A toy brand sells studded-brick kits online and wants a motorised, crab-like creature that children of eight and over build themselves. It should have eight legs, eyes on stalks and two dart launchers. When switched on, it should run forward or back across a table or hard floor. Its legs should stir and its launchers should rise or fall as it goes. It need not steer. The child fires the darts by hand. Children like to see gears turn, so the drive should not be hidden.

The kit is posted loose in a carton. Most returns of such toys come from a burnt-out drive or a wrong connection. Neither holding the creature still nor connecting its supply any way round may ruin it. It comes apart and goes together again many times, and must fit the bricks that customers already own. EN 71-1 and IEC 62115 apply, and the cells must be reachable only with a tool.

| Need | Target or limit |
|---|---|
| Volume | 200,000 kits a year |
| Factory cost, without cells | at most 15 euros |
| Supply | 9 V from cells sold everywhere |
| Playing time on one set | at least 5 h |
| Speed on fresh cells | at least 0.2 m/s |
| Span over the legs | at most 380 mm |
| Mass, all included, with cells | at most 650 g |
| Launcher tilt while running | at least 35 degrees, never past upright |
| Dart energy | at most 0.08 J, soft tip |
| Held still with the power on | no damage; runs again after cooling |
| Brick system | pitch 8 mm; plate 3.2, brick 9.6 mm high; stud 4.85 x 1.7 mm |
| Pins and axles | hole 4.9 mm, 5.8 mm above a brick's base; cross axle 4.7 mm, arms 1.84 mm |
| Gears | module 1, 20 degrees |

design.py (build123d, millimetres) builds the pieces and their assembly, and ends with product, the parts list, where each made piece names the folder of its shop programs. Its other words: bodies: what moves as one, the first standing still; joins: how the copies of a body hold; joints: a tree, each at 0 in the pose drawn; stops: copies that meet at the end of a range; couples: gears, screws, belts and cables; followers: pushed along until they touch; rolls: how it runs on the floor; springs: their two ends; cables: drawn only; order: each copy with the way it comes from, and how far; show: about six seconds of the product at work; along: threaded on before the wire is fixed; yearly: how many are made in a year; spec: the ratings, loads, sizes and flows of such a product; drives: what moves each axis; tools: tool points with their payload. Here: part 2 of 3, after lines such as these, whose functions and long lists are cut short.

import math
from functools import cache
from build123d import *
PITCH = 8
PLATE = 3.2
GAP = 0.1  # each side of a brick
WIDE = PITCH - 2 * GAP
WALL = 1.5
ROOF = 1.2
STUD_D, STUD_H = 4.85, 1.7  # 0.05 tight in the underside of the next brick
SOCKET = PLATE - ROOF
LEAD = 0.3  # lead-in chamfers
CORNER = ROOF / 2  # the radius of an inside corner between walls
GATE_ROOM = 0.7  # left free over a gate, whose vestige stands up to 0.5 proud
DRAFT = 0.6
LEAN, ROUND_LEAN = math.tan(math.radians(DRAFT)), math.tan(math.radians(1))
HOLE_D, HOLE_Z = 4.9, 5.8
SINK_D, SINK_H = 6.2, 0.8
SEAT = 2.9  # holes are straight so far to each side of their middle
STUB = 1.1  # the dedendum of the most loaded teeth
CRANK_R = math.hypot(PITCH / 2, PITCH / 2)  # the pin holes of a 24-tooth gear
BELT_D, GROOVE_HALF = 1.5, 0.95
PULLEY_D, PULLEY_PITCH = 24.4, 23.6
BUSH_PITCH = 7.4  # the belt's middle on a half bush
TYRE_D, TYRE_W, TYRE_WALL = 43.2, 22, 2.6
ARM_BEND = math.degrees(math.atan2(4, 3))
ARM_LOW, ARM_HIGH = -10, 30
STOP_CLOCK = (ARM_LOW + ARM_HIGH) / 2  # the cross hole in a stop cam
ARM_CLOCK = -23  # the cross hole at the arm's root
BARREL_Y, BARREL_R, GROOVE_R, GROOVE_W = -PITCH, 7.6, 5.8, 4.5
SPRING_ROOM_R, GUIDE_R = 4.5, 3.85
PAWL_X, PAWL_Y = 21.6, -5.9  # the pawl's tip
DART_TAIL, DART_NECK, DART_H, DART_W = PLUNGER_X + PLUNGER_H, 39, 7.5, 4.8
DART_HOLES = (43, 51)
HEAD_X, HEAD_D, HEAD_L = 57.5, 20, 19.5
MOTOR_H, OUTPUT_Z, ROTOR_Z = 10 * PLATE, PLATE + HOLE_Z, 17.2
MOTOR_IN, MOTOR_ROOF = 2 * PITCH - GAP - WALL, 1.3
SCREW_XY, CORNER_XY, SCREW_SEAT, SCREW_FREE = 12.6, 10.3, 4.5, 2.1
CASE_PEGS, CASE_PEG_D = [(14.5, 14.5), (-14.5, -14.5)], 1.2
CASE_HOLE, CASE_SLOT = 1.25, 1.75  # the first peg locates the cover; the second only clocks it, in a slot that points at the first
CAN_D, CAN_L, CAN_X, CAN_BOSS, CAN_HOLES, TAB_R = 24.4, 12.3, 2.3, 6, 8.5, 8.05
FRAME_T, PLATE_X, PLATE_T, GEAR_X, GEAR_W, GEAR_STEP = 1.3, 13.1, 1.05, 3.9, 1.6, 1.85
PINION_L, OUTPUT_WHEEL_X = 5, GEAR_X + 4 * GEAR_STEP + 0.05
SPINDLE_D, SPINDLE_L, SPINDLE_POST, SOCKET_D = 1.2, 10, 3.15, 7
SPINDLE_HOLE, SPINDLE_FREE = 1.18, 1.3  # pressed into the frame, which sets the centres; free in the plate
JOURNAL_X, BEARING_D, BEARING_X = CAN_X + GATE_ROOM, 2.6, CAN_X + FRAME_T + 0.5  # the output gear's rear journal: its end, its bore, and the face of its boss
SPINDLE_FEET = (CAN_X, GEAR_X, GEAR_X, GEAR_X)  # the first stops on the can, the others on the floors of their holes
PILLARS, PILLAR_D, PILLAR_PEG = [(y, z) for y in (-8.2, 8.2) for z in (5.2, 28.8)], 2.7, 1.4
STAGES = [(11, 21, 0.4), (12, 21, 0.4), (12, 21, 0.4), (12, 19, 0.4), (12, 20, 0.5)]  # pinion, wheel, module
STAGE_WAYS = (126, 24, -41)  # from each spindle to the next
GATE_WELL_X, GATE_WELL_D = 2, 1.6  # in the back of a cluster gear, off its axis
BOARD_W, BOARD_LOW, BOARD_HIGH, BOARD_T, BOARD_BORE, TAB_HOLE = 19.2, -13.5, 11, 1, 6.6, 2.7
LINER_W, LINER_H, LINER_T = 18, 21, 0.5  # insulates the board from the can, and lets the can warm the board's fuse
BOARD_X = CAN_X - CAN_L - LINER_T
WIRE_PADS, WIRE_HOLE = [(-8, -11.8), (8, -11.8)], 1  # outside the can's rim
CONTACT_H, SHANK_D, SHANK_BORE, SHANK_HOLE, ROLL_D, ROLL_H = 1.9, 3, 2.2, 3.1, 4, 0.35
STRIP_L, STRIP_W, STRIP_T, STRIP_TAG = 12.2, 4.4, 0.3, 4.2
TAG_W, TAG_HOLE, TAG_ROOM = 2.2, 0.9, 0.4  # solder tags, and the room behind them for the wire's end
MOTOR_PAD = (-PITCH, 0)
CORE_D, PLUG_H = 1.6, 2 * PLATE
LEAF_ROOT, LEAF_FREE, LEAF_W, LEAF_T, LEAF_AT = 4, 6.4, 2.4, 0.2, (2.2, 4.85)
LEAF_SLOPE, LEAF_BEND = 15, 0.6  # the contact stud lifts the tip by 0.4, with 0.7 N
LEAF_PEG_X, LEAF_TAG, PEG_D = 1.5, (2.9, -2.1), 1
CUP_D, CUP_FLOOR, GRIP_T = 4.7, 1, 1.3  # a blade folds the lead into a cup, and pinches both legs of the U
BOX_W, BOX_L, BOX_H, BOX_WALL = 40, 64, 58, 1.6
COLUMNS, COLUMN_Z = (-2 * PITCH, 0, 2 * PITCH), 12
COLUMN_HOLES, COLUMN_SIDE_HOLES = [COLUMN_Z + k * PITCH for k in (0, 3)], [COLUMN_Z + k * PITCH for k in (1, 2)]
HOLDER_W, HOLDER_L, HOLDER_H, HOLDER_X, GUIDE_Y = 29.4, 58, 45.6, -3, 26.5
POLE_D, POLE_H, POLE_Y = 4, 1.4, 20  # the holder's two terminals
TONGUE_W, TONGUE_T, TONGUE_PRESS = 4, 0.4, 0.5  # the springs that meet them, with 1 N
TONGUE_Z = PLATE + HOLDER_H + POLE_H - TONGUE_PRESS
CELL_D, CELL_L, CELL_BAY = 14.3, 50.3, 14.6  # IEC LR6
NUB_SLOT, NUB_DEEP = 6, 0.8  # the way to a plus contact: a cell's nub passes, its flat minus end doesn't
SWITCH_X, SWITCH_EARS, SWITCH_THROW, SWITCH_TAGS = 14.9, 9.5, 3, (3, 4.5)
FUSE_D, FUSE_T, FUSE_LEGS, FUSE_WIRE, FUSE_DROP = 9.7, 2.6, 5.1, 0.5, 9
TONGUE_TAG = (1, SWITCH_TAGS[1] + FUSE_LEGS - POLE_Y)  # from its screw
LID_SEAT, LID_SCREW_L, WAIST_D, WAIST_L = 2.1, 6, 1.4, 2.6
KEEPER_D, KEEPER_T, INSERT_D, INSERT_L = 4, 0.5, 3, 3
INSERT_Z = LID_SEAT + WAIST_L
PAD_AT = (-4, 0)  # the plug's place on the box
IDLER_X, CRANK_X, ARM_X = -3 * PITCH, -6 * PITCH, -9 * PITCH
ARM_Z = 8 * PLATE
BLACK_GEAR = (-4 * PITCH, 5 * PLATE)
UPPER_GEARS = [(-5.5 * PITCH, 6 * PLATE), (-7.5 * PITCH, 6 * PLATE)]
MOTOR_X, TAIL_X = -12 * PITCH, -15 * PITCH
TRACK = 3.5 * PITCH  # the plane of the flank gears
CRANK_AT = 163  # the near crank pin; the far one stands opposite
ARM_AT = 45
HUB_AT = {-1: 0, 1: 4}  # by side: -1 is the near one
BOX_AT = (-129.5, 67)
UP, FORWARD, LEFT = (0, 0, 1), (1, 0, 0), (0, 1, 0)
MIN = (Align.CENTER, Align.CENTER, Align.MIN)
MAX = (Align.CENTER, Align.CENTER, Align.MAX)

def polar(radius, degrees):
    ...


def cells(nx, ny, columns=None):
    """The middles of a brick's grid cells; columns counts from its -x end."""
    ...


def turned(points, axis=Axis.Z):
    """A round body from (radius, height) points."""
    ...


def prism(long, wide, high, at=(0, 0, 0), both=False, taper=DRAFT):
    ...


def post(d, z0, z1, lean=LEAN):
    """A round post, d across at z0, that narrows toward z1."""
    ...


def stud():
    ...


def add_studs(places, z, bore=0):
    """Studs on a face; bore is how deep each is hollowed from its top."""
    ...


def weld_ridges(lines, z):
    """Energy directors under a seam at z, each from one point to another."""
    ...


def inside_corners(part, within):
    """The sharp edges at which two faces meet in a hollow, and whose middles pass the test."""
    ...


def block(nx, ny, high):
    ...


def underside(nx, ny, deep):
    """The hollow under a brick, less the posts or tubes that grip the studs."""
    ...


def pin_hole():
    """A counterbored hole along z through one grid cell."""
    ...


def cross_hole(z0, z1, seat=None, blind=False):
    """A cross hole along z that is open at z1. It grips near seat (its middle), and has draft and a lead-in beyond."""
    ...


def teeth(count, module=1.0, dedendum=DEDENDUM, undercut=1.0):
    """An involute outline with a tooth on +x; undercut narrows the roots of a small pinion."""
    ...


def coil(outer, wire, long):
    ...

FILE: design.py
@cache
def make_dart_shaft():
    """A ribbed tail with a notch for the pawl either way up, a flat neck with two holes, and an anchor for the head."""
    r, notch = GUIDE_R - 0.15, PAWL_Y - BARREL_Y
    with BuildPart() as piece:
        add(turned([(0, DART_TAIL), (2, DART_TAIL), (r, DART_TAIL + 3), (r, DART_NECK), (0, DART_NECK)], Axis.X))
        with BuildSketch(Plane.YZ) as ribs:
            Rectangle(PITCH, 2.4)
            Rectangle(2, DART_W)
            fillet(ribs.vertices().sort_by_distance((0, 0, 0))[:4], 1)
        extrude(amount=DART_NECK, mode=Mode.INTERSECT)
        with BuildSketch():
            Polygon((PAWL_X - 0.02, notch), (PAWL_X + 2, notch), (PAWL_X + 6, r + 0.2), (PAWL_X - 1.05, r + 0.2), align=None)
            mirror(about=Plane.XZ)
        extrude(amount=PITCH, both=True, mode=Mode.SUBTRACT)
        with Locations((DART_NECK, 0)):
            Box(HEAD_X + 2 - DART_NECK, DART_H, DART_W, align=(Align.MIN, Align.CENTER, Align.CENTER))
        with BuildSketch(Plane.XY.offset(DART_W / 2), Plane.XY.offset(-DART_W / 2)) as sunk:
            with Locations(((DART_HOLES[0] + HEAD_X - 1) / 2, 0)):
                Rectangle(HEAD_X - 1 - DART_HOLES[0], DART_H - 2.2)
            with Locations(*[(x, 0) for x in DART_HOLES]):
                Circle(HOLE_D / 2 + 0.9, mode=Mode.SUBTRACT)
        extrude(amount=1, both=True, mode=Mode.SUBTRACT)
        with Locations(*[(x, 0) for x in DART_HOLES]):
            Hole(HOLE_D / 2)
        for x, d in ((HEAD_X + 2, 13), (HEAD_X + 8, 12)):
            add(turned([(0, x - 0.1), (d / 2, x), (d / 2, x + 1.5), (0, x + 1.6)], Axis.X))
        for plane in (Plane.XY, Plane.XZ):
            with BuildSketch(plane):
                Polygon((HEAD_X + 3, -5), (HEAD_X + 9, -5), (HEAD_X + 15, -2), (HEAD_X + 15, 2), (HEAD_X + 9, 5), (HEAD_X + 3, 5), align=None)
            extrude(amount=0.9, both=True, taper=DRAFT if plane == Plane.XY else 0)
        roots = inside_corners(piece.part, lambda at: at.X > HEAD_X + 3)
        fillet(roots.filter_by(lambda edge: edge.length > 3), 0.8)  # along the fins of the anchor
    return piece.part


def dart_head_form():
    r, x = HEAD_D / 2, HEAD_X
    with BuildPart(mode=Mode.PRIVATE) as form:
        with BuildSketch():
            with BuildLine():
                Polyline((x + HEAD_L, 0), (x - 0.1, 0), (x, r - 0.6), (x + 0.6, r), (x + HEAD_L - r + 0.3, r - 0.3))
                RadiusArc((x + HEAD_L - r + 0.3, r - 0.3), (x + HEAD_L, 0), r - 0.3)
            make_face()
        revolve(axis=Axis.X)
    return form.part


def make_dart_head():
    with BuildPart() as piece:
        add(dart_head_form())
        add(make_dart_shaft(), mode=Mode.SUBTRACT)
    return piece.part


def spindles():
    """The motor's axis, the four spindles and the output, as (y, z) in the motor unit."""
    spans = [(a + b) * m / 2 for a, b, m in STAGES]
    places = [Vector(0, ROTOR_Z)]
    for span, way in zip(spans, STAGE_WAYS):
        places.append(places[-1] + Vector(polar(span, way)))
    out = Vector(0, OUTPUT_Z)
    to = places[-1] - out
    opening = math.degrees(math.acos((spans[4] ** 2 + to.length ** 2 - spans[3] ** 2) / (2 * spans[4] * to.length)))
    return places + [out + Vector(polar(spans[4], math.degrees(math.atan2(to.Y, to.X)) - opening)), out]


def motor_corners():
    return [(a * SCREW_XY, b * SCREW_XY) for a in (-1, 1) for b in (-1, 1)]


def motor_room(z, deep):
    """The inside of a case half, less its corner posts and the ribs behind the gear frame."""
    with BuildSketch(Plane.XY.offset(z), mode=Mode.PRIVATE) as plan:
        Rectangle(2 * MOTOR_IN, 2 * CORNER_XY)
        Rectangle(2 * CORNER_XY, 2 * MOTOR_IN)
        with Locations((CAN_X - 0.82, MOTOR_IN), (CAN_X - 0.82, -MOTOR_IN)):
            Rectangle(1.2, 3.2, mode=Mode.SUBTRACT)
    with BuildPart(mode=Mode.PRIVATE) as room:
        extrude(plan.sketch, deep, taper=0.5)
        with Locations(Pos(MOTOR_IN, 0, OUTPUT_Z) * Rot(0, 90, 0)):
            Cylinder(SOCKET_D / 2 + 0.2, 4)
    return room.part


def make_motor_base():
    with BuildPart() as piece:
        add(block(4, 4, OUTPUT_Z))
        add(underside(4, 4, SOCKET), mode=Mode.SUBTRACT)
        add(motor_room(OUTPUT_Z, PLATE - OUTPUT_Z), mode=Mode.SUBTRACT)
        fillet(inside_corners(piece.part, lambda at: at.Z > PLATE - GAP and not 0 < at.X < CAN_X), CORNER)  # the ribs stay square, for the gear frame
        with Locations(*CASE_PEGS):
            add(post(CASE_PEG_D, OUTPUT_Z, OUTPUT_Z + 1))
        with Locations(*motor_corners()):
            add(turned([(0, 1), (1.72, 1), (1.7, SCREW_SEAT), (SCREW_FREE / 2 + 0.05, SCREW_SEAT), (SCREW_FREE / 2, OUTPUT_Z), (0, OUTPUT_Z)]), mode=Mode.SUBTRACT)
    return piece.part


def contact_places(pad):
    return [(pad[0] + x, pad[1] + y) for x, y in cells(2, 2)]


def strip_places(pad, top):
    """The two strips under a contact pad, with their tags outward."""
    return {way: Pos(pad[0], pad[1] + way * PITCH / 2, top - MOTOR_ROOF - STRIP_T / 2) * Rot(90 - way * 90, 0, 0) for way in (-1, 1)}


def pad_holes(pad, top):
    """What a contact pad takes from a roof: the rivets' holes, and room behind the tags."""
    with BuildPart(mode=Mode.PRIVATE) as holes:
        with Locations(*[(x, y, top) for x, y in contact_places(pad)]):
            Cylinder(SHANK_HOLE / 2, 2 * BOX_WALL + 0.2)
        with Locations(*[place * Pos(-PITCH / 2, STRIP_TAG) for place in strip_places(pad, top).values()]):
            Cylinder(TAG_W / 2, STRIP_T + 2 * TAG_ROOM)
    return holes.part


def make_motor_cover():
    corners = [(x, y) for x, y in cells(4, 4) if abs(x) == abs(y) > PITCH]
    with BuildPart() as piece:
        add(Pos(0, 0, OUTPUT_Z) * block(4, 4, MOTOR_H - OUTPUT_Z))
        add(motor_room(OUTPUT_Z, MOTOR_H - MOTOR_ROOF - OUTPUT_Z), mode=Mode.SUBTRACT)
        with BuildSketch(Plane.XY.offset(OUTPUT_Z), mode=Mode.PRIVATE) as peg_holes:
            with Locations(CASE_PEGS[0]):
                Circle(CASE_HOLE / 2)
            with Locations(CASE_PEGS[1]):
                SlotOverall(CASE_SLOT, CASE_HOLE, rotation=45)
        extrude(peg_holes.sketch, 1.2, taper=DRAFT, mode=Mode.SUBTRACT)
        with Locations(*motor_corners()):
            z = OUTPUT_Z
            add(turned([(0, z), (1.08, z), (1, z + 6), (0.7, z + 6.4), (0.65, z + 12.5), (0, z + 12.5)]), mode=Mode.SUBTRACT)
        add_studs([c for c in cells(4, 4) if c not in corners + contact_places(MOTOR_PAD)], MOTOR_H)
        with Locations(*[(x, y, MOTOR_H) for x, y in corners]):
            add(stud())
            add(post(2.4, STUD_H, -9), mode=Mode.SUBTRACT)
        add(pad_holes(MOTOR_PAD, MOTOR_H), mode=Mode.SUBTRACT)
    return piece.part


def led_in(d, mouth, floor):
    """A hole along z with a lead-in at its mouth."""
    return turned([(0, mouth), (d / 2 + LEAD, mouth), (d / 2, mouth + math.copysign(LEAD, floor - mouth)), (d / 2, floor), (0, floor)])


def make_gear_frame():
    """Carries the can motor on its back, the four spindles on posts, and the gear plate on four pillars; z is the motor unit's x."""
    face, (rotor, *pins, out) = CAN_X + FRAME_T, spindles()
    low, high, peg, top = PLATE + 0.05, MOTOR_H - MOTOR_ROOF - 0.05, PILLAR_PEG / 2, PLATE_X + 0.9
    with BuildPart() as piece:
        with BuildSketch(Plane.XY.offset(CAN_X)):
            with Locations((0, (low + high) / 2)):
                RectangleRounded(2 * MOTOR_IN - 0.6, high - low, 1)
        extrude(amount=FRAME_T)
        for k, (at, foot) in enumerate(zip(pins, SPINDLE_FEET)):
            shoulder = GEAR_X + k * GEAR_STEP - 0.1
            add(Pos(at) * post(SPINDLE_POST, face - 0.1, shoulder))
            add(Pos(at) * led_in(SPINDLE_HOLE, shoulder, foot), mode=Mode.SUBTRACT)
        with Locations(*PILLARS):
            add(post(PILLAR_D, face - 0.1, PLATE_X))
            add(turned([(0, face), (peg, face), (peg, top - 0.2), (peg - 0.2, top), (0, top)]))
        add(Pos(CAN_HOLES, ROTOR_Z) * post(1.5, CAN_X, CAN_X - 1.5))  # a peg in one of the can's M2 holes; the other takes a screw
        add(Pos(out) * post(BEARING_D + 2, face - 0.1, BEARING_X))
        for at, d in ((rotor, CAN_BOSS + 0.1), ((-CAN_HOLES, ROTOR_Z), 2.2), (out, BEARING_D)):
            with Locations(at):
                Hole(d / 2)
    return piece.part


def make_gear_plate():
    """Its lower edge clears the radius in the motor base."""
    rotor, *pins, out = spindles()
    low, high = PLATE + CORNER / 2, MOTOR_H - MOTOR_ROOF - 0.05
    with BuildPart() as piece:
        with BuildSketch(Plane.XY.offset(PLATE_X)):
            with Locations((0, (low + high) / 2)):
                RectangleRounded(2 * CORNER_XY - 0.6, high - low, 1)
        extrude(amount=PLATE_T)
        for k, at in enumerate(pins):
            shoulder = min(GEAR_X + (k + 1) * GEAR_STEP + GEAR_W + 0.2, PLATE_X)
            if shoulder < PLATE_X:
                add(Pos(at) * post(SPINDLE_POST, PLATE_X + 0.1, shoulder))
            add(Pos(at) * led_in(SPINDLE_FREE, shoulder, PLATE_X + PLATE_T), mode=Mode.SUBTRACT)
        add(Pos(out) * led_in(SOCKET_D + 0.2, PLATE_X, PLATE_X + PLATE_T), mode=Mode.SUBTRACT)
        with Locations(*PILLARS):
            Hole(PILLAR_PEG / 2 - 0.02)
    return piece.part


def cluster(stage):
    """The wheel of one stage with the pinion of the next. Both ends run against posts, so the gate is sunk in a well."""
    (_, wheel, m), (pinion, _, next_m) = STAGES[stage:stage + 2]
    with BuildPart() as piece:
        extrude(teeth(wheel, m, STUB), GEAR_W)
        extrude(Pos(0, 0, GEAR_W) * teeth(pinion, next_m, STUB), GEAR_STEP + 0.05)
        Hole(SPINDLE_D / 2 + 0.06)
        add(Pos(GATE_WELL_X, 0) * post(GATE_WELL_D, 0, GATE_ROOM), mode=Mode.SUBTRACT)
    return piece.part


def make_fine_cluster_gear():
    return cluster(0)


def make_coarse_cluster_gear():
    return cluster(3)


def make_motor_pinion():
    with BuildPart() as piece:
        extrude(teeth(STAGES[0][0], STAGES[0][2], 0.95, 0.85), PINION_L)
        Hole(0.98)
    return piece.part


def make_output_gear():
    """Its rear journal bears the gate, and ends short of the can motor."""
    front, r, journal, back = 2 * PITCH - GAP, SOCKET_D / 2, BEARING_D / 2 - GAP, BEARING_X + GAP
    with BuildPart() as piece:
        extrude(Pos(0, 0, OUTPUT_WHEEL_X) * teeth(*STAGES[4][1:], STUB), GEAR_W)
        add(turned([(0, JOURNAL_X), (journal, JOURNAL_X), (journal, back), (1.8, back), (1.85, front - 9), (r - 0.05, front - 9), (r, front - 4), (r - 0.03, front), (0, front)]))
        add(cross_hole(front - PITCH + GAP, front, front - PITCH + 1, blind=True), mode=Mode.SUBTRACT)
    return piece.part


def make_protection_board():
    with BuildPart() as piece:
        with BuildSketch():
            with Locations((0, (BOARD_LOW + BOARD_HIGH) / 2)):
                RectangleRounded(BOARD_W, BOARD_HIGH - BOARD_LOW, 1)
            Circle(BOARD_BORE / 2, mode=Mode.SUBTRACT)
            for places, d in (([(0, TAB_R), (0, -TAB_R)], TAB_HOLE), (WIRE_PADS, WIRE_HOLE)):
                with Locations(*places):
                    Circle(d / 2, mode=Mode.SUBTRACT)
        extrude(amount=BOARD_T)
    return piece.part


def make_board_liner():
    with BuildPart() as piece:
        with BuildSketch():
            RectangleRounded(LINER_W, LINER_H, 1)
            Circle(BOARD_BORE / 2, mode=Mode.SUBTRACT)
            with Locations((0, TAB_R), (0, -TAB_R)):
                Circle(TAB_HOLE / 2, mode=Mode.SUBTRACT)
        extrude(amount=LINER_T)
    return piece.part


def contact_profile(rolled):
    """A stud on a half-hollow shank, whose end is rolled over the strip."""
    r, s, bore, grip = STUD_D / 2, SHANK_D / 2, SHANK_BORE / 2, MOTOR_ROOF + STRIP_T
    tail = grip + ROLL_H * (ROLL_D ** 2 - SHANK_BORE ** 2) / (SHANK_D ** 2 - SHANK_BORE ** 2)
    end = [(bore, -grip - ROLL_H), (ROLL_D / 2, -grip - ROLL_H), (ROLL_D / 2, -grip), (s, -grip)] if rolled else [(bore, -tail), (s, -tail)]
    return [(0, -1), (bore, -MOTOR_ROOF), *end, (s, 0), (r, 0), (r, CONTACT_H - LEAD), (r - LEAD, CONTACT_H), (0, CONTACT_H)]


def make_contact_stud():
    with BuildPart() as piece:
        add(turned(contact_profile(True)))
    return piece.part


def stamping(corners, holes):
    """A flat outline from (x, y, radius) corners, less (x, y, diameter) holes."""
    with BuildSketch(mode=Mode.PRIVATE) as flat:
        Polygon(*[corner[:2] for corner in corners], align=None)
        for x, y, radius in corners:
            if radius:
                fillet(flat.vertices().sort_by_distance((x, y, 0))[0], radius)
        for x, y, d in holes:
            with Locations((x, y)):
                Circle(d / 2, mode=Mode.SUBTRACT)
    return flat.sketch


def strip_flat():
    x, y, tag, end = STRIP_L / 2, STRIP_W / 2, TAG_W / 2 - PITCH / 2, STRIP_TAG + TAG_W / 2
    corners = [(-x, -y, 1), (x, -y, 1), (x, y, 1), (tag, y, 0.4), (tag, end, 0.8), (tag - TAG_W, end, 0.8), (tag - TAG_W, y, 0.3), (-x, y, 0.4)]
    return corners, [(-PITCH / 2, 0, SHANK_HOLE), (PITCH / 2, 0, SHANK_HOLE), (-PITCH / 2, STRIP_TAG, TAG_HOLE)]


def make_contact_strip():
    """Joins the two studs of one pole. Its wire is soldered on before it is riveted, so that no heat reaches the plastic."""
    with BuildPart() as piece:
        extrude(stamping(*strip_flat()), STRIP_T / 2, both=True)
    return piece.part


def leaf_flat(long):
    """A leaf's root with its tag, and so much of its tongue on -x."""
    y, tag, end, tip = LEAF_W / 2, LEAF_TAG[0] - TAG_W / 2, LEAF_TAG[1] - 1, 0.3 if long else 0
    corners = [(-long, -y, tip), (tag, -y, 0.3), (tag, end, 0.6), (LEAF_ROOT, end, 0.6), (LEAF_ROOT, y, 0.3), (-long, y, tip)]
    return corners, [(LEAF_PEG_X, 0, PEG_D + 0.1), (*LEAF_TAG, TAG_HOLE)]


def make_contact_leaf():
    """A root with a solder tag, which the plug's halves clamp, and a tongue that slopes down to a contact stud."""
    centre, turn = Vector(0, -LEAF_BEND), 90 + LEAF_SLOPE
    inner, outer = ([centre + Vector(polar(r, a)) for a in (90, 90 + LEAF_SLOPE / 2, turn)] for r in (LEAF_BEND, LEAF_BEND + LEAF_T))
    run = Vector(polar(LEAF_FREE, turn + 90))
    with BuildPart() as piece:
        with BuildSketch(Plane.XZ):
            with BuildLine():
                ThreePointArc(*inner)
                Polyline(inner[-1], inner[-1] + run, outer[-1] + run, outer[-1])
                ThreePointArc(*outer[::-1])
                Line(outer[0], inner[0])
            make_face()
        extrude(amount=LEAF_W / 2, both=True)
        extrude(stamping(*leaf_flat(0)), LEAF_T, dir=UP)
    return piece.part


def leaf_places():
    """The leaves in their plug. They meet two studs across the diagonal, so one of each row in any quarter turn."""
    return [Rot(0, 0, a) * Pos(*LEAF_AT, PLATE) for a in (0, 180)]


def make_plug_base():
    """The lower half of a 2 x 2 connector: sockets below, a window for each leaf, and a cup for the fold of the lead."""
    window = LEAF_FREE + 0.6
    with BuildPart() as piece:
        add(block(2, 2, PLATE))
        add(underside(2, 2, SOCKET), mode=Mode.SUBTRACT)
        Cylinder(CUP_D / 2 + GAP, SOCKET, align=MIN)
        add(led_in(CUP_D, PLATE, CUP_FLOOR), mode=Mode.SUBTRACT)
        with Locations(*leaf_places()):
            with Locations((-window / 2, 0)):
                Box(window, LEAF_W + 0.4, 2 * ROOF, mode=Mode.SUBTRACT)
            with Locations(LEAF_TAG):
                Cylinder(TAG_HOLE / 2 + 0.3, 2 * TAG_ROOM, mode=Mode.SUBTRACT)
            add(Pos(LEAF_PEG_X, 0) * post(PEG_D, 0, 1.2))
    return piece.part


def plug_room():
    """What the top of a plug holds: the room over the leaves, and the lead's mouth on -x."""
    inside = 2 * (PITCH - GAP - WALL)
    return prism(inside, inside, SOCKET, at=(0, 0, PLATE)) + prism(4, 2 * CORE_D - GAP, CORE_D - GAP, at=(0.5 - PITCH, 0, PLATE))


def make_plug():
    """The upper half, welded onto the base: two pads clamp the leaves, and a blade folds the lead into the cup."""
    seam, under = PITCH - GAP - WALL / 2, PLATE + SOCKET
    with BuildPart() as piece:
        add(Pos(0, 0, PLATE) * block(2, 2, PLATE))
        add(plug_room(), mode=Mode.SUBTRACT)
        add(prism(GRIP_T + 0.06, 2 * CORE_D, CUP_FLOOR + CORE_D - GAP - under, at=(0, 0, under)))
        with Locations(*leaf_places()):
            add(prism(LEAF_ROOT + 0.6, LEAF_W + 0.6, LEAF_T - SOCKET, at=(LEAF_ROOT / 2 + 0.3, 0.35, SOCKET)))
            add(Pos(LEAF_PEG_X, 0) * post(PEG_D + 0.06, 0, 1.5), mode=Mode.SUBTRACT)
        sides = [((0.5 - seam, y), (seam - 0.5, y)) for y in (-seam, seam)] + [((seam, 0.5 - seam), (seam, seam - 0.5))]
        add(weld_ridges(sides + [((-seam, way * 2), (-seam, way * (seam - 0.5))) for way in (-1, 1)], PLATE))
        add_studs(cells(2, 2), PLUG_H)
    return piece.part


def tongue_flat():
    """From its screw at the origin to a pole of the holder on -x, with a tag toward the switch."""
    (x, y), w, tip = TONGUE_TAG, TONGUE_W / 2, HOLDER_X - SWITCH_X - POLE_D / 4
    left, right, end = x - TAG_W / 2 - 0.3, x + TAG_W / 2 + 0.3, y - TAG_W / 2 - 0.2
    corners = [(tip, -w, 1), (left, -w, 0.4), (left, end, 1), (right, end, 1), (right, w, 0.5), (tip, w, 1)]
    return corners, [(0, 0, 2.3), (x, y, TAG_HOLE)]


def make_cell_tongue():
    with BuildPart() as piece:
        extrude(stamping(*tongue_flat()), TONGUE_T / 2, both=True)
    return piece.part


def column_places():
    """The middles of the columns' feet; their y points away from the case."""
    return [Rot(0, 0, a) * Pos(x, (BOX_L + PITCH) / 2) for a in (0, 180) for x in COLUMNS]


def barb_rooms():
    """The slots behind a column's upper and lower hole, in which a pin's barbs spring out."""
    face, slots = -SEAT - GAP, []
    for z0, z1 in ((COLUMN_HOLES[1] - SINK_D / 2, BOX_H + PITCH), (COLUMN_HOLES[0] + SINK_D / 2, 0)):
        back, grow = -PITCH / 2 - LEAN * (z0 - PLATE) - 0.05, LEAN * abs(z1 - z0)
        with BuildPart(mode=Mode.PRIVATE) as slot:
            with BuildSketch(Plane.YZ):
                Polygon((back, z0), (face, z0), (face + grow, z1), (back - grow, z1), align=None)
            extrude(amount=WIDE / 2, both=True)
        slots.append(slot.part)
    return slots


def column():
    """A beam on the pin grid: two holes in its face, and two across it whose counterbores run out at the face."""
    back, r, top = Plane((0, -PITCH / 2 - 0.6, 0), x_dir=(-1, 0, 0), z_dir=LEFT), WIDE / 2 - GAP, COLUMN_HOLES[1]
    with BuildPart(mode=Mode.PRIVATE) as sinks:
        with BuildSketch(Plane.YZ):
            with Locations(*[(PITCH / 2, z) for z in COLUMN_SIDE_HOLES]):
                SlotCenterToCenter(PITCH, SINK_D)
        extrude(amount=PITCH, both=True)
        with BuildSketch(back):
            with Locations((0, top / 2)):
                Rectangle(WIDE - 2 * SINK_H, top)
        extrude(amount=2 * PITCH, taper=DRAFT, mode=Mode.SUBTRACT)
    with BuildPart(mode=Mode.PRIVATE) as body:
        with BuildSketch(back):
            SlotCenterPoint((0, top / 2), (0, top), 2 * r)
        extrude(amount=PITCH + 0.6 - GAP, taper=DRAFT)
        split(bisect_by=Plane.XY.offset(PLATE))
        add(sinks.part, mode=Mode.SUBTRACT)
        with Locations(*[Pos(0, 0, z) * Rot(90, 0, 0) for z in COLUMN_HOLES]):
            add(pin_hole(), mode=Mode.SUBTRACT)
        with Locations(*[Pos(0, 0, z) * Rot(0, 90, 0) for z in COLUMN_SIDE_HOLES]):
            Cylinder(HOLE_D / 2, PITCH, mode=Mode.SUBTRACT)
    return body.part


def case_room():
    return prism(BOX_W - 2 * BOX_WALL, BOX_L - 2 * BOX_WALL, BOX_H - PLATE - BOX_WALL, at=(0, 0, PLATE))


def make_battery_case():
    """Open below. Three perforated columns stand at each end; ribs keep the cell holder off the switch and its wires."""
    roof, wall, seat = BOX_H - BOX_WALL, BOX_W / 2 - BOX_WALL, TONGUE_Z + TONGUE_T
    guide = HOLDER_X + HOLDER_W / 2 + 0.2
    with BuildPart() as piece:
        add(prism(BOX_W, BOX_L, BOX_H - PLATE, at=(0, 0, PLATE)))
        with Locations(*column_places()):
            add(column())
            add(barb_rooms(), mode=Mode.SUBTRACT)
        add(case_room(), mode=Mode.SUBTRACT)
        for way in (-1, 1):
            add(prism(HOLDER_W - 4, 1.2, PLATE + HOLDER_H + GAP - roof, at=(HOLDER_X, way * GUIDE_Y, roof)))
            add(prism(wall + 0.7 - guide, 1.9, 2 * PLATE - roof, at=((wall + 0.7 + guide) / 2, way * GUIDE_Y, roof), taper=0.55))
            add(prism(2 * (wall - SWITCH_X) - 0.6, TONGUE_W + 1, seat - roof, at=(SWITCH_X + 0.6, way * POLE_Y, roof)))
            add(prism(TONGUE_W, 1.2, TONGUE_Z - 0.6 - roof, at=(SWITCH_X + 1.5, way * (POLE_Y + TONGUE_W / 2 + 0.8), roof)))  # keeps the tongue from turning
            add(Pos(SWITCH_X, way * POLE_Y) * post(1.8, seat, roof + 0.4), mode=Mode.SUBTRACT)
        corners = inside_corners(piece.part, lambda at: abs(at.Y) < BOX_L / 2 - BOX_WALL and (at.X < SWITCH_X or at.Z < roof - GAP))  # the switch sits close in the roof's corner on +x
        fillet(corners.filter_by(lambda edge: edge.length > 2 * PITCH), BOX_WALL / 2)
        with Locations(*lid_screws()):
            r, floor = KEEPER_D / 2 + 0.2, INSERT_Z + INSERT_L + 1
            add(turned([(0, PLATE), (r, PLATE), (r, INSERT_Z), (INSERT_D / 2, INSERT_Z), (INSERT_D / 2, floor), (0, floor)]), mode=Mode.SUBTRACT)
        add(prism(2 * PITCH, 3 * PITCH, BOX_WALL - MOTOR_ROOF, at=(*PAD_AT, roof)), mode=Mode.SUBTRACT)
        add(pad_holes(PAD_AT, BOX_H), mode=Mode.SUBTRACT)
        with Locations((SWITCH_X, 0, BOX_H)):
            Box(3.6, 3.6 + 2 * SWITCH_THROW, 2 * BOX_WALL + 0.2, mode=Mode.SUBTRACT)
            with Locations((0, -SWITCH_EARS), (0, SWITCH_EARS)):
                Cylinder(1.1, 2 * BOX_WALL + 0.2, mode=Mode.SUBTRACT)
    return piece.part


def lid_screws():
    return [(0, way * ((BOX_L + PITCH) / 2 + 0.5)) for way in (-1, 1)]

def make_battery_lid():
    with BuildPart() as piece:
        add(prism(BOX_W, BOX_L + 2 * PITCH, PLATE))
        add(prism(BOX_W - 2 * BOX_WALL, BOX_L - 2 * BOX_WALL, WALL), mode=Mode.SUBTRACT)
        with BuildSketch(Plane.XY.offset(PLATE)):  # a lip that enters the case and frames the holder
            with Locations((HOLDER_X, 0)):
                Rectangle(HOLDER_W, BOX_L - 2 * BOX_WALL - 0.3)
                Rectangle(HOLDER_W, HOLDER_L + 0.2, mode=Mode.SUBTRACT)
            with Locations((HOLDER_X + HOLDER_W / 2 + 0.7, 0)):
                Rectangle(1.2, HOLDER_L - 2 * PITCH)
        extrude(amount=2)
        with Locations(*lid_screws()):
            add(turned([(0, 0), (2.2, 0), (2.2, LID_SEAT), (1.1, LID_SEAT), (1.1, PLATE), (0, PLATE)]), mode=Mode.SUBTRACT)
    return piece.part


# ---------------------------------------------------------------- bought pieces


def make_can_motor():
    """Size 300: the can's front lies on z = 0."""
    with BuildPart() as piece:
        Cylinder(CAN_D / 2, CAN_L - 2.5, align=MAX)
        fillet(piece.edges().sort_by(Axis.Z)[-1], 0.9)
        Cylinder(CAN_D / 2 - 0.5, CAN_L, align=MAX)
        Cylinder(CAN_BOSS / 2, 1.2, align=MIN)
        Cylinder(1.02, 4.4, mode=Mode.SUBTRACT)
        with Locations((0, 0, -CAN_L)):
            Cylinder(CAN_BOSS / 2, 1.25, align=MAX)
            with Locations((0, -TAB_R), (0, TAB_R)):
                Box(2.4, 0.4, 2.5, align=MAX)
        with Locations((-CAN_HOLES, 0), (CAN_HOLES, 0)):
            Cylinder(1, 6, mode=Mode.SUBTRACT)
    return piece.part


def make_motor_shaft():
    """The pinion is pressed on until the ram meets the shaft's end."""
    end = GEAR_X - 0.2 + PINION_L - CAN_X
    with BuildPart() as piece:
        add(turned([(0, -2.1), (1, -2.1), (1, end - 0.2), (0.8, end), (0, end)]))
    return piece.part


def make_spindle():
    r = SPINDLE_D / 2
    with BuildPart() as piece:
        add(turned([(0, 0), (r - 0.1, 0), (r, 0.12), (r, SPINDLE_L - 0.12), (r - 0.1, SPINDLE_L), (0, SPINDLE_L)]))
    return piece.part


def screw(d, long, head_d, head_h, point):
    with BuildPart() as piece:
        add(turned([(0, -long), (d / 2 - point / 2, -long), (d / 2, point - long), (d / 2, 0), (head_d / 2, 0), (head_d / 2, head_h / 2), (head_d / 3, head_h), (0, head_h)]))
        with Locations((0, 0, head_h)):
            Box(head_d / 2, 0.45, head_h, mode=Mode.SUBTRACT)
            Box(0.45, head_d / 2, head_h, mode=Mode.SUBTRACT)
    return piece.part


def make_motor_screw():
    return screw(1.7, 16, 3.2, 1.4, 1.36)


def make_lid_screw():
    """A captive screw: the keeper rides on its waist, and can't pass the thread."""
    with BuildPart() as piece:
        add(screw(2, LID_SCREW_L, 4, 1.6, 0.24))
        add(turned([(WAIST_D / 2, 0), (2, 0), (2, -WAIST_L), (WAIST_D / 2, -WAIST_L)]), mode=Mode.SUBTRACT)
    return piece.part


def make_screw_keeper():
    return coil(KEEPER_D, (KEEPER_D - WAIST_D - GAP) / 2, KEEPER_T)


def make_lid_insert():
    with BuildPart() as piece:
        Cylinder(INSERT_D / 2, INSERT_L, align=MAX)
        Hole(1)
    return piece.part


def make_tongue_screw():
    return screw(2.2, 6.5, 4.2, 1.83, 1.76)


def make_machine_screw():
    return screw(2, 4, 4, 1.6, 0.24)


def cell_places():
    return [(x * (CELL_D / 2 + 0.5), HOLDER_H / 2 + z * (CELL_BAY + 0.3)) for x in (-1, 1) for z in (-1, 0, 1)]


def make_cell_holder():
    """Three cells on each side of a web, behind lips, and two poles on top. It has no wires, and fits either way round."""
    with BuildPart() as piece:
        Box(HOLDER_W, HOLDER_L, HOLDER_H, align=MIN)
        with Locations((0, -POLE_Y, HOLDER_H), (0, POLE_Y, HOLDER_H)):
            Cylinder(POLE_D / 2, POLE_H, align=MIN)
        with BuildSketch(Plane.XZ):
            for x, z in cell_places():
                with Locations((x, z)):
                    Circle(CELL_BAY / 2)
                with Locations((2 * x, z)):
                    Rectangle(2 * abs(x), CELL_D - 0.8)
        extrude(amount=CELL_L / 2, both=True, mode=Mode.SUBTRACT)
        high = CELL_BAY + 0.2  # the ribs beside each plus contact are rooted in the walls between the bays
        with Locations(*[(x, (-1) ** k * (CELL_L - NUB_DEEP) / 2, z + way * (high + NUB_SLOT) / 4) for k, (x, z) in enumerate(cell_places()) for way in (-1, 1)]):
            Box(HOLDER_W - CELL_D - 1, NUB_DEEP, (high - NUB_SLOT) / 2)
    return piece.part


def make_cell():
    r = CELL_D / 2
    with BuildPart() as piece:
        add(turned([(0, 0), (r - 0.4, 0), (r, 0.5), (r, 48.6), (r - 0.4, 49.1), (2.55, 49.1), (2.55, CELL_L), (0, CELL_L)]))
    return piece.part


def make_switch_body():
    """Its face lies on z = 0, the slider's way along y."""
    with BuildPart() as piece:
        Box(5.6, 2 * SWITCH_EARS + 4, 2, align=MAX)
        Box(5.6, 15, 7, align=MAX)
        Box(3.1, 3 + 2 * SWITCH_THROW, 3, align=MAX, mode=Mode.SUBTRACT)
        with Locations((0, -SWITCH_EARS), (0, SWITCH_EARS)):
            Hole(1)
        with Locations((0, 0, -7)):
            with GridLocations(*SWITCH_TAGS, 2, 3):
                Box(0.5, 2, 3, align=MAX)
    return piece.part


def make_switch_slider():
    with BuildPart() as piece:
        with Locations((0, 0, -3)):
            Box(3, 3, 8, align=MIN)
    return piece.part


def make_cell_fuse():
    """A disc on two short legs along z; one ends at the origin, the other is cut longer."""
    with BuildPart() as piece:
        with Locations(Pos(0, FUSE_LEGS / 2, -FUSE_DROP) * Rot(0, 90, 0)):
            Cylinder(FUSE_D / 2, FUSE_T)
        fillet(piece.edges().filter_by(GeomType.CIRCLE), 1)
        for y, long in ((0, FUSE_DROP), (FUSE_LEGS, FUSE_DROP + 2)):
            with Locations((0, y, -FUSE_DROP)):
                Cylinder(FUSE_WIRE / 2, long, align=MIN)
    return piece.part


def make_belt():
    """Round cord about the half bush at the origin and the pulley on +x."""
    span, a, b = ARM_Z, BUSH_PITCH / 2, PULLEY_PITCH / 2
    lean = 90 + math.degrees(math.asin((b - a) / span))
    small = [Vector(polar(a, way)) for way in (lean, 180, -lean)]
    large = [Vector(span, 0) + Vector(polar(b, way)) for way in (-lean, 0, lean)]
    with BuildPart() as piece:
        with BuildLine() as path:
            ThreePointArc(*small)
            Line(small[-1], large[0])
            ThreePointArc(*large)
            Line(large[-1], small[0])
        with BuildSketch(Plane(path.line @ 0, z_dir=path.line % 0)):
            Circle(BELT_D / 2)
        sweep()
    return piece.part


# ---------------------------------------------------------------- the build

# Bricks by kind: studs long and wide, plates high, the columns that have studs and those that take studs (None: all)
BRICKS = {f"plate {a}x{b}": (b, a, 1, None, None) for a, b in [(1, 1), (1, 2), (1, 3), (1, 4), (1, 6), (2, 2), (2, 3), (2, 4), (2, 6), (4, 4)]}
BRICKS |= {f"brick {a}x{b}": (b, a, 3, None, None) for a, b in [(1, 1), (1, 2), (2, 2), (2, 4)]}
BRICKS |= {f"beam brick 1x{n}": (n, 1, 3, None, None) for n in (1, 2, 8)}
BRICKS |= {f"slope {a}x{b}": (a, b, 3, [0], None) for a in (2, 3) for b in (1, 2)}
BRICKS |= {f"curved slope 6x{b}": (6, b, 3, [0, 1], None) for b in (1, 2)}
BRICKS |= {"two hole brick": (2, 1, 3, None, None), "cross hole brick": (2, 1, 3, None, None), "ribbed brick": (2, 1, 3, None, None), "side stud brick": (1, 1, 3, None, None), "steep slope": (2, 1, 9, [0], None),
           "tile 1x2": (2, 1, 1, [], None), "grille tile": (2, 1, 1, [], None), "curved top brick": (2, 1, 3, [0], None),
           "inverted slope 3x1": (3, 1, 3, None, [0]), "inverted curve 6x1": (6, 1, 3, None, [0, 1])}
COLOURS = {"Red": "#c4122a plastic", "Orange": "#f5821f plastic", "Grey": "#a3a6a8 plastic", "Slate": "#595d60 plastic", "Black": "#17181a plastic",
           "White": "#f2efe8 plastic", "Yellow": "#f5cd2f plastic", "Blue": "#1459a8 plastic", "Tan": "#d9c08e plastic", "Amber": "#f23c14 plastic"}

placed, bodies, stud_at, socket_at = {}, {}, {}, {}
joins, joints, couples, followers, springs, stops = [], [], [], [], [], []
steps = [[]]
ACROSS = Rot(90, 0, 0)  # a piece's z to -y
ALONG = Plane.YZ.location  # a piece's z to +x
TO_AXLE = Rot(0, -90, 0)  # an axle's or pin's x to z


def point(frame, *xyz):
    return [round(v, 3) for v in (frame * Pos(*xyz)).position]


def heading(frame, way):
    return [round(v, 5) for v in (frame * Pos(*way)).position - frame.position]


class Site:
    """A place to build on: a frame, the body that it belongs to, and the height of its level 0."""

    def __init__(self, frame, body, base=0.0):
        self.frame, self.body, self.base = frame, body, base

    def put(self, piece, place, way=UP, travel=60, join=(), how="press", body=None, **more):
        """Adds a copy, with its step in the order; way is where it comes from, or None for no step of its own."""
        placed.setdefault(piece, []).append(self.frame * place)
        name = f"{piece}-{len(placed[piece])}"
        bodies.setdefault(body or self.body, []).append(name)
        joins.extend([name, other, how] for other in join)
        if way:
            self.step([name], way, travel, **more)
        return name

    def step(self, names, way=UP, travel=60, **more):
        if isinstance(way, list):
            steps[-1].append({"put": names, "path": [heading(self.frame, move) for move in way], **more})
        else:
            steps[-1].append({"put": names, "from": heading(self.frame, way), "travel": travel, **more})

    def grip(self, name, place, studs=(), sockets=()):
        for table, places in ((stud_at, studs), (socket_at, sockets)):
            for at in places:
                table[tuple(round(v + 0.013, 1) for v in point(self.frame * place, *at))] = name

    def brick(self, piece, x, y, level, turn=0, way=UP):
        """A brick with the middle of its underside at x, y (in studs) and level (in plates)."""
        nx, ny, high, tops, bottoms = BRICKS[piece.split(" ", 1)[1]]
        place = Pos(x * PITCH, y * PITCH, self.base + level * PLATE) * Rot(0, 0, turn)
        name = self.put(piece, place, way)
        self.grip(name, place, [(*c, high * PLATE) for c in cells(nx, ny, tops)] if tops != [] else [], [(*c, 0) for c in cells(nx, ny, bottoms)])
        return name

    def pair(self, piece, x, y, level, turn=0, way=UP):
        """The same brick on the near and on the far side."""
        return {side: self.brick(piece, x, side * y, level, turn, way) for side in (-1, 1)}

    def hinge(self, name, on, place, axis=(0, -1, 0), kind="hinge", **more):
        joints.append({"name": name, "type": kind, "on": on, "moves": name, "at": point(self.frame * place, 0, 0, 0), "axis": heading(self.frame * place, axis), **more})

    def begin(self):
        steps.append([])

    def end(self, name, way=UP, travel=80):
        """Closes a group that was built aside, and puts it in."""
        inner = steps.pop()
        steps[-1].append({"group": name, "steps": inner})
        self.step(["@" + name], way, travel)


def meshed(phase, count, other, way):
    """How a gear of other teeth is turned when it lies in direction way of one of count teeth that is turned by phase."""
    return way + 180 - (0.5 - (way - phase) * count / 360 % 1) * 360 / other


def bearing(a, b):
    return math.degrees(math.atan2(b[1] - a[1], b[0] - a[0]))


def shaft(x, z, y=0, phase=0):
    """A place on an axis across the chassis; its z points to the near side."""
    return Pos(x, y, z) * ACROSS * Rot(0, 0, phase)


# The tail's rear edge and the tyre both stand on the table.
TAIL_Z = -HOLE_Z - PLATE
NOSE_UP = math.degrees(math.asin(TYRE_D / 2 / math.hypot(TAIL_X, TAIL_Z)) - math.atan2(-TAIL_Z, -TAIL_X))
CHASSIS = Pos(0, 0, TYRE_D / 2) * Rot(0, -NOSE_UP, 0)
SIDES = {-1: "near", 1: "far"}
CRANK_PHASE = CRANK_AT - 135
CROWN_OFFSET = (CRANK_PHASE + 7.5) % 15 - 7.5
OUTPUT_PHASE = 22.5 - 3 * CROWN_OFFSET
BELT_PHASE = meshed(CRANK_PHASE, 24, 24, 180)
chassis = Site(CHASSIS, "chassis", -HOLE_Z)
motor = Site(CHASSIS * Pos(MOTOR_X, 0, TAIL_Z), "chassis")
box = Site(Pos(*BOX_AT, 0), "battery box")
marks, soles = {}, {side: [] for side in SIDES}


def build_pad(site, case, pad, top):
    """Four contact studs, each riveted through the roof and the strip of its row."""
    for way, place in strip_places(pad, top).items():
        strip = site.put("Contact strip", place, (0, 0, -1))
        for x, y in contact_places(pad):
            if way * (y - pad[1]) > 0:
                site.grip(site.put("Contact stud", Pos(x, y, top), UP, 10, [case, strip], "stake"), Pos(), [(x, y, top)])


def build_motor_unit():
    """Five stages, 15.4 to 1, in a screwed case."""
    at = spindles()
    on_axis = lambda k, x, phase=0: ALONG * Pos(at[k].X, at[k].Y, x) * Rot(0, 0, phase)
    phases = [OUTPUT_PHASE]
    for k in range(4, -1, -1):
        phases.insert(0, meshed(phases[0], STAGES[k][1], STAGES[k][0], bearing(tuple(at[k + 1]), tuple(at[k]))))
    names = ["rotor", "first cluster", "second cluster", "third cluster", "fourth cluster", "motor output"]
    motor.begin()
    motor.grip(motor.put("Motor base", Pos()), Pos(), sockets=[(x, y, 0) for x, y in cells(4, 4)])
    motor.begin()
    frame = motor.put("Gear frame", ALONG, FORWARD)
    can = motor.put("Can motor", on_axis(0, CAN_X), None)
    rotor = motor.put("Motor shaft", on_axis(0, CAN_X), None, body=names[0])
    motor.step([can, rotor], (-1, 0, 0), 20)
    motor.put("Machine screw", on_axis(0, CAN_X + FRAME_T) * Pos(-CAN_HOLES, 0), FORWARD, 10)
    motor.put("Board liner", on_axis(0, BOARD_X), (-1, 0, 0), 10)
    motor.put("Protection board", on_axis(0, BOARD_X) * Rot(0, 180, 0), (-1, 0, 0), 10, [can], "solder")
    gears = [motor.put("Motor pinion", on_axis(0, GEAR_X - 0.2, phases[0]), FORWARD, 15, [rotor], body=names[0])]
    for k, foot in enumerate(SPINDLE_FEET, 1):
        motor.put("Spindle", on_axis(k, foot), FORWARD, 15, [frame])
    for k in range(1, 5):
        piece = "Fine cluster gear" if k < 4 else "Coarse cluster gear"
        gears.append(motor.put(piece, on_axis(k, GEAR_X + (k - 1) * GEAR_STEP, phases[k]), FORWARD, 15, body=names[k]))
    gears.append(motor.put("Output gear", on_axis(5, 0, phases[5]), FORWARD, 20, body=names[5]))
    # Before the plate goes on, the teeth, spindles and output journals get a PAO lithium grease, NLGI 2, that is safe on ABS and PC
    motor.put("Gear plate", ALONG, FORWARD, 15, [frame])
    motor.end("motor and gearbox", UP, 40)
    motor.begin()
    cover = motor.put("Motor cover", Pos())
    build_pad(motor, cover, MOTOR_PAD, MOTOR_H)
    motor.end("motor cover", UP, 40)
    motor.grip(cover, Pos(), [(*c, MOTOR_H) for c in cells(4, 4) if c not in contact_places(MOTOR_PAD)])
    for x, y in motor_corners():
        motor.put("Motor screw", Pos(x, y, SCREW_SEAT) * Rot(180, 0, 0), (0, 0, -1), 25)
    motor.end("motor unit", UP, 60)
    for k, name in enumerate(names):
        motor.hinge(name, "chassis", on_axis(k, GEAR_X + k * GEAR_STEP), UP)
    for k, (pinion, wheel, _) in enumerate(STAGES):
        couples.append({"follows": names[k], "drive": names[k + 1], "ratio": -wheel / pinion, "between": gears[k:k + 2]})
    marks.update(can=can, rotor=rotor, output=gears[-1], cover=cover)


def build_plug(site, place, name):
    """It conducts in all four quarter turns, and half a turn reverses the motor. The leaves are soldered to the lead before they are laid in."""
    site.begin()
    base = site.put("Black plug base", place)
    for leaf in leaf_places():
        site.put("Contact leaf", place * leaf, UP, 10)
    top = site.put("Black plug", place, UP, 10, [base], "weld")
    site.grip(base, place, sockets=[(x, y, 0) for x, y in cells(2, 2)])
    site.grip(top, place, [(x, y, PLUG_H) for x, y in cells(2, 2)])
    site.end(name, UP, 40)
    marks[name] = site.frame * place


def build_chassis():
    """Rails, tail walls and the crown drive, from the floor up."""
    c, down = chassis, (0, 0, -1)
    c.brick("Slate plate 1x6", -8.5, 0, -1, 90)
    c.brick("Slate beam brick 1x2", -8.5, 0, 0, 90)
    for side, name in SIDES.items():  # each belt's axle runs in two bricks
        c.begin()
        c.brick("Slate beam brick 1x2", -9, side * 1.5, 0)
        place = shaft(ARM_X, 0, side * PITCH, BELT_PHASE) * Rot(0, side * 90, 0)
        marks[name + " belt axle"] = c.put("Grey stop axle", place, (0, -side, 0), 40, body=f"{name} belt gear")
        c.brick("Slate beam brick 1x2", -9, side * 2.5, 0, way=(0, side, 0))
        c.end(f"{name} belt bearing", UP, 20)
    c.pair("Slate plate 1x6", -12, 2.5, -1, way=down)
    c.pair("Slate plate 2x3", -9.5, 1, -2, way=down)  # the motor unit's seat: it is held between these and the cross plates on its top
    build_motor_unit()
    drive, on_output = Site(CHASSIS, "motor output"), lambda x: ALONG * Pos(0, 0, x) * Rot(0, 0, OUTPUT_PHASE)
    bush = drive.put("Grey bush", on_output(MOTOR_X + 2.5 * PITCH))
    stub = drive.put("Black axle 4", on_output(MOTOR_X + 3 * PITCH) * TO_AXLE, FORWARD, 40, [bush, marks["output"]])
    marks["pinion"] = drive.put("Slate gear 8", on_output(CRANK_X - 1.5 * PITCH), FORWARD, 12, [stub])
    c.brick("Slate plate 2x6", -9, 0, 3, 90)
    c.pair("Red plate 1x2", -9, 2.5, 4)
    c.begin()
    c.brick("Slate plate 1x6", -3.5, 0, -1, 90)
    marks["rails"] = c.pair("Slate beam brick 1x8", -3, 2.5, 0)
    c.brick("Slate plate 1x6", -3.5, 0, 3, 90)
    crank, on_crank = Site(CHASSIS, "crank"), lambda y: shaft(CRANK_X, 0, y, CRANK_PHASE)
    marks["crown"] = crank.put("Grey crown gear", on_crank(0) * Rot(180, 0, 0))
    inside = [marks["crown"]] + [crank.put("Grey half bush", on_crank(side * 14)) for side in SIDES]
    marks["crank axle"] = crank.put("Black axle 10", on_crank(0) * TO_AXLE, (0, -1, 0), 90, inside)
    c.pair("Slate plate 2x4", -6, 2, 3)
    c.pair("Slate brick 1x1", -7.5, 2.5, 0, way=down)
    c.end("front rails", FORWARD, 40)
    c.pair("Slate plate 1x4", -6, 2.5, -1, way=down)
    c.pair("Slate plate 1x6", -6, 2.5, -2, way=down)  # ties the rails to the tail against sagging
    c.pair("Red plate 1x6", -6, 1.5, 4)

    # Upper walls
    c.pair("Grey plate 1x3", -6.5, 1.5, 5)
    c.pair("Black beam brick 1x2", -4, 1.5, 5)
    marks["stop bricks"] = c.pair("Grey two hole brick", -7, 1.5, 6)
    c.pair("Grey beam brick 1x1", -5.5, 1.5, 6)
    c.brick("Slate plate 1x4", -7.5, 0, 9, 90)
    c.pair("Grey plate 1x1", -7.5, 1.5, 10)

    # Tail walls
    c.pair("Red steep slope", -14, 2.5, 0, 180)
    c.pair("Orange plate 1x3", -11.5, 2.5, 0)
    for side in SIDES:
        lamp = c.brick("Red side stud brick", -12.5, side * 2.5, 1, 90 + side * 90)
        place = Pos(-12.5 * PITCH, side * (3 * PITCH - GAP), c.base + PLATE + HOLE_Z) * Rot(-side * 90, 0, 0)
        c.put("Amber round plate", place, (0, side, 0), 10, [lamp])
    c.pair("Grey brick 1x2", -11, 2.5, 1)
    c.pair("Red plate 1x3", -11.5, 2.5, 4)
    c.pair("Orange plate 1x3", -11.5, 2.5, 5)
    for side in SIDES:
        c.brick("Red ribbed brick", -12, side * 2.5, 6, 90 + side * 90)
    c.pair("Red brick 1x1", -10.5, 2.5, 6)
    c.pair("Red slope 3x1", -12.5, 2.5, 9, 180)
    c.pair("Red brick 1x2", -9, 2.5, 5)
    c.pair("Red beam brick 1x2", -9, 2.5, 8)
    for level in (9, 10):
        c.brick("Red plate 1x6", -10.5, 0, level, 90)
    c.brick("Red plate 1x2", -10.5, 0, 11, 90)
    c.pair("Red plate 2x4", -9, 2, 11)  # bridges the arms' axle on five studs, and carries the shell's bracket
    c.pair("Orange plate 1x4", -10, 2.5, 12)
    c.pair("Red slope 2x1", -9, 2.5, 13)

    # The lead's plug, trapped on the motor
    build_plug(motor, Pos(*MOTOR_PAD, MOTOR_H), "motor plug")
    for level in (9, 10):
        c.brick("Black plate 1x2", -11.5, 0, level, 90)
    c.brick("Red plate 2x3", -12.5, 0, 11)
    c.brick("Red slope 2x2", -12, 0, 12)

    # Nose
    c.pair("Black brick 1x1", -2.5, 2.5, 3)
    c.pair("Red slope 3x1", -0.5, 2.5, 3)
    c.pair("Red slope 3x1", -1.5, 2.5, 6)


def build_deck():
    """What covers the gears: a cross plate, the nose and its wedges."""
    c = chassis
    c.brick("Grey plate 2x4", -4, 0, 8, 90)
    c.brick("Red plate 2x3", -3.5, 0, 9)
    for side, hand in ((-1, "right"), (1, "left")):
        place = Pos(-3.5 * PITCH, side * 2 * PITCH, c.base + 9 * PLATE)
        c.grip(c.put(f"Orange {hand} wedge plate", place), place, sockets=[(x, -side * PITCH / 2, 0) for x, _ in cells(3, 1)])
    c.brick("Red slope 3x2", -3.5, 0, 10, 180)


def hub_frame(side, turn=0):
    """In this frame the legs point to -y."""
    x, z = polar(-side * CRANK_R, CRANK_AT + turn)
    return CHASSIS * Pos(CRANK_X + x, side * 5 * PITCH, z) * Rot(0, NOSE_UP + HUB_AT[side], 0) * Rot(0, 0, 90 + side * 90)


def build_gears():
    """Crank axle, flank trains, wheel and belt drives."""
    c, out = chassis, lambda side: (0, side, 0)
    crank_at, idler_at, wheel_at, belt_at = (CRANK_X, 0), (IDLER_X, 0), (0, 0), (ARM_X, 0)
    idler_phase = meshed(CRANK_PHASE, 24, 24, 0) - 195
    wheel_phase = meshed(idler_phase, 24, 24, 0) - 180
    black_phase = meshed(idler_phase, 24, 12, bearing(idler_at, BLACK_GEAR))
    upper_phase = meshed(CRANK_PHASE, 24, 16, bearing(crank_at, UPPER_GEARS[0]))
    rear_phase = meshed(upper_phase, 16, 16, 180)

    def spin(body, at, phase, y=0):
        c.hinge(body, "chassis", shaft(*at, y), UP)
        return Site(CHASSIS, body), lambda y: shaft(*at, y, phase)

    def follow(body, drive, ratio, *gears):
        couples.append({"follows": body, "drive": drive, "ratio": ratio, "between": list(gears)})

    def on_both(site, piece, place, y, axle):
        return {side: site.put(piece, place(side * y), out(side), 30, [axle]) for side in SIDES}

    crank, place = spin("crank", crank_at, CRANK_PHASE)
    axle = marks["crank axle"]
    crank_gears = {}
    for side, name in SIDES.items():  # a stop axle turns in both gears of a crank, and is the fan's crank pin
        crank.begin()
        crank_gears[side] = crank.put("Grey gear 24", place(side * TRACK), join=[axle])
        pin = Site(hub_frame(side), f"{name} hub")
        marks[name + " crank pin"] = pin.put("Grey stop axle", Pos(0, 2 * PITCH, 0) * Rot(0, 0, -90), LEFT, 40)
        crank.put("Grey gear 24", place(side * (TRACK + PITCH)), out(side), 30, [axle])
        crank.end(f"{name} crank", out(side), 30)
    follow("motor output", "crank", -3, marks["pinion"], marks["crown"])

    wheel, wheel_place = spin("wheel", wheel_at, wheel_phase)
    wheel.begin()
    rim = wheel.put("Grey rim", wheel_place(0))
    marks["tyre"] = wheel.put("Tyre", wheel_place(0), out(-1), 30, [rim])
    wheel.end("wheel", FORWARD, 50)
    inside = [rim] + [wheel.put("Grey half bush", wheel_place(side * 14), (0, 0, -1), 30) for side in SIDES]
    wheel_gears = on_both(wheel, "Grey gear 24", wheel_place, TRACK, wheel.put("Black axle 8", wheel_place(0) * TO_AXLE, out(-1), 70, inside))

    black, black_place = spin("black pinions", BLACK_GEAR, black_phase)
    black_axle = black.put("Black axle 7", black_place(0) * TO_AXLE, out(-1), 60)
    on_both(black, "Red half bush", black_place, 18.05, black_axle)
    black_gears = on_both(black, "Black gear 12", black_place, 24, black_axle)

    rear, rear_place = spin("rear upper gears", UPPER_GEARS[1], rear_phase)
    rear_axle = rear.put("Black axle 8", rear_place(0) * TO_AXLE, out(-1), 70)
    on_both(rear, "Slate bush", rear_place, 20.05, rear_axle)
    rear_gears = on_both(rear, "Grey gear 16", rear_place, TRACK, rear_axle)

    upper, upper_place = spin("upper gears", UPPER_GEARS[0], upper_phase)
    upper_axle = upper.put("Tan axle 9", upper_place(0) * TO_AXLE, out(-1), 80)
    on_both(upper, "Slate bush", upper_place, 20.05, upper_axle)
    upper_gears = on_both(upper, "Grey gear 16", upper_place, TRACK + 2.5, upper_axle)

    arm, arm_place = Site(CHASSIS, "arms"), lambda y, turn=0: shaft(ARM_X, ARM_Z, y, ARM_AT + ARM_BEND + ARM_CLOCK + turn)
    cams = {side: arm.put("Slate stop cam", arm_place(side * 13.95, 180 - STOP_CLOCK), [(0, -side * 14, 0), (0, 0, 40)]) for side in SIDES}
    marks["arm axle"] = arm.put("Black axle 12", arm_place(0) * TO_AXLE, out(-1), 100, list(cams.values()))
    stops.extend({"joint": "arms", "at": at, "between": [cams[-1], other]} for at, other in ((ARM_LOW, marks["cover"]), (ARM_HIGH, marks["stop bricks"][-1])))
    on_both(arm, "Grey bush", arm_place, TRACK, marks["arm axle"])

    for side, name in SIDES.items():
        idler, idler_place = spin(f"{name} idler", idler_at, idler_phase, side * 20)
        stub = idler.put("Tan smooth axle pin", idler_place(side * 24) * Rot(0, -side * 90, 0), out(side), 20, [marks["rails"][side]], "snap")
        gear = idler.put("Grey gear 24", idler_place(side * TRACK), out(side), 30, [stub])
        follow(f"{name} idler", "wheel", -1, gear, wheel_gears[side])
        if side < 0:
            follow("crank", "near idler", -1, crank_gears[side], gear)
            follow("black pinions", "near idler", -2, black_gears[side], gear)
        belt, belt_place = spin(f"{name} belt gear", belt_at, BELT_PHASE, side * 20)
        stub = marks[name + " belt axle"]
        gear = belt.put("Grey gear 24", belt_place(side * TRACK), out(side), 30, [stub])
        belt.put("Grey half bush", belt_place(side * 34), out(side), 20, [stub])
        follow(f"{name} belt gear", "crank", -1, gear, crank_gears[side])
        marks[name + " pulley"] = arm.put("Grey pulley", arm_place(side * 34), out(side), 30, [marks["arm axle"]])
        marks[name + " belt"] = c.put("Belt", shaft(ARM_X, 0, side * 34, 90), None)
        steps[-1].append({"put": [marks[name + " belt"]], "in_place": "wound"})  # an endless ring, stretched over bush and pulley
    follow("upper gears", "crank", -1.5, upper_gears[-1], crank_gears[-1])
    follow("rear upper gears", "upper gears", -1, rear_gears[-1], upper_gears[-1])
    # The motor swings the arms through both belts, which are the kit's slip clutch at either stop: stretched 13%, they pass 0.035 N m, and lifting takes 0.021.
    c.hinge("arms", "chassis", shaft(ARM_X, ARM_Z), UP, range=[ARM_LOW, ARM_HIGH], holds_by=[marks["near belt"], marks["near pulley"]])
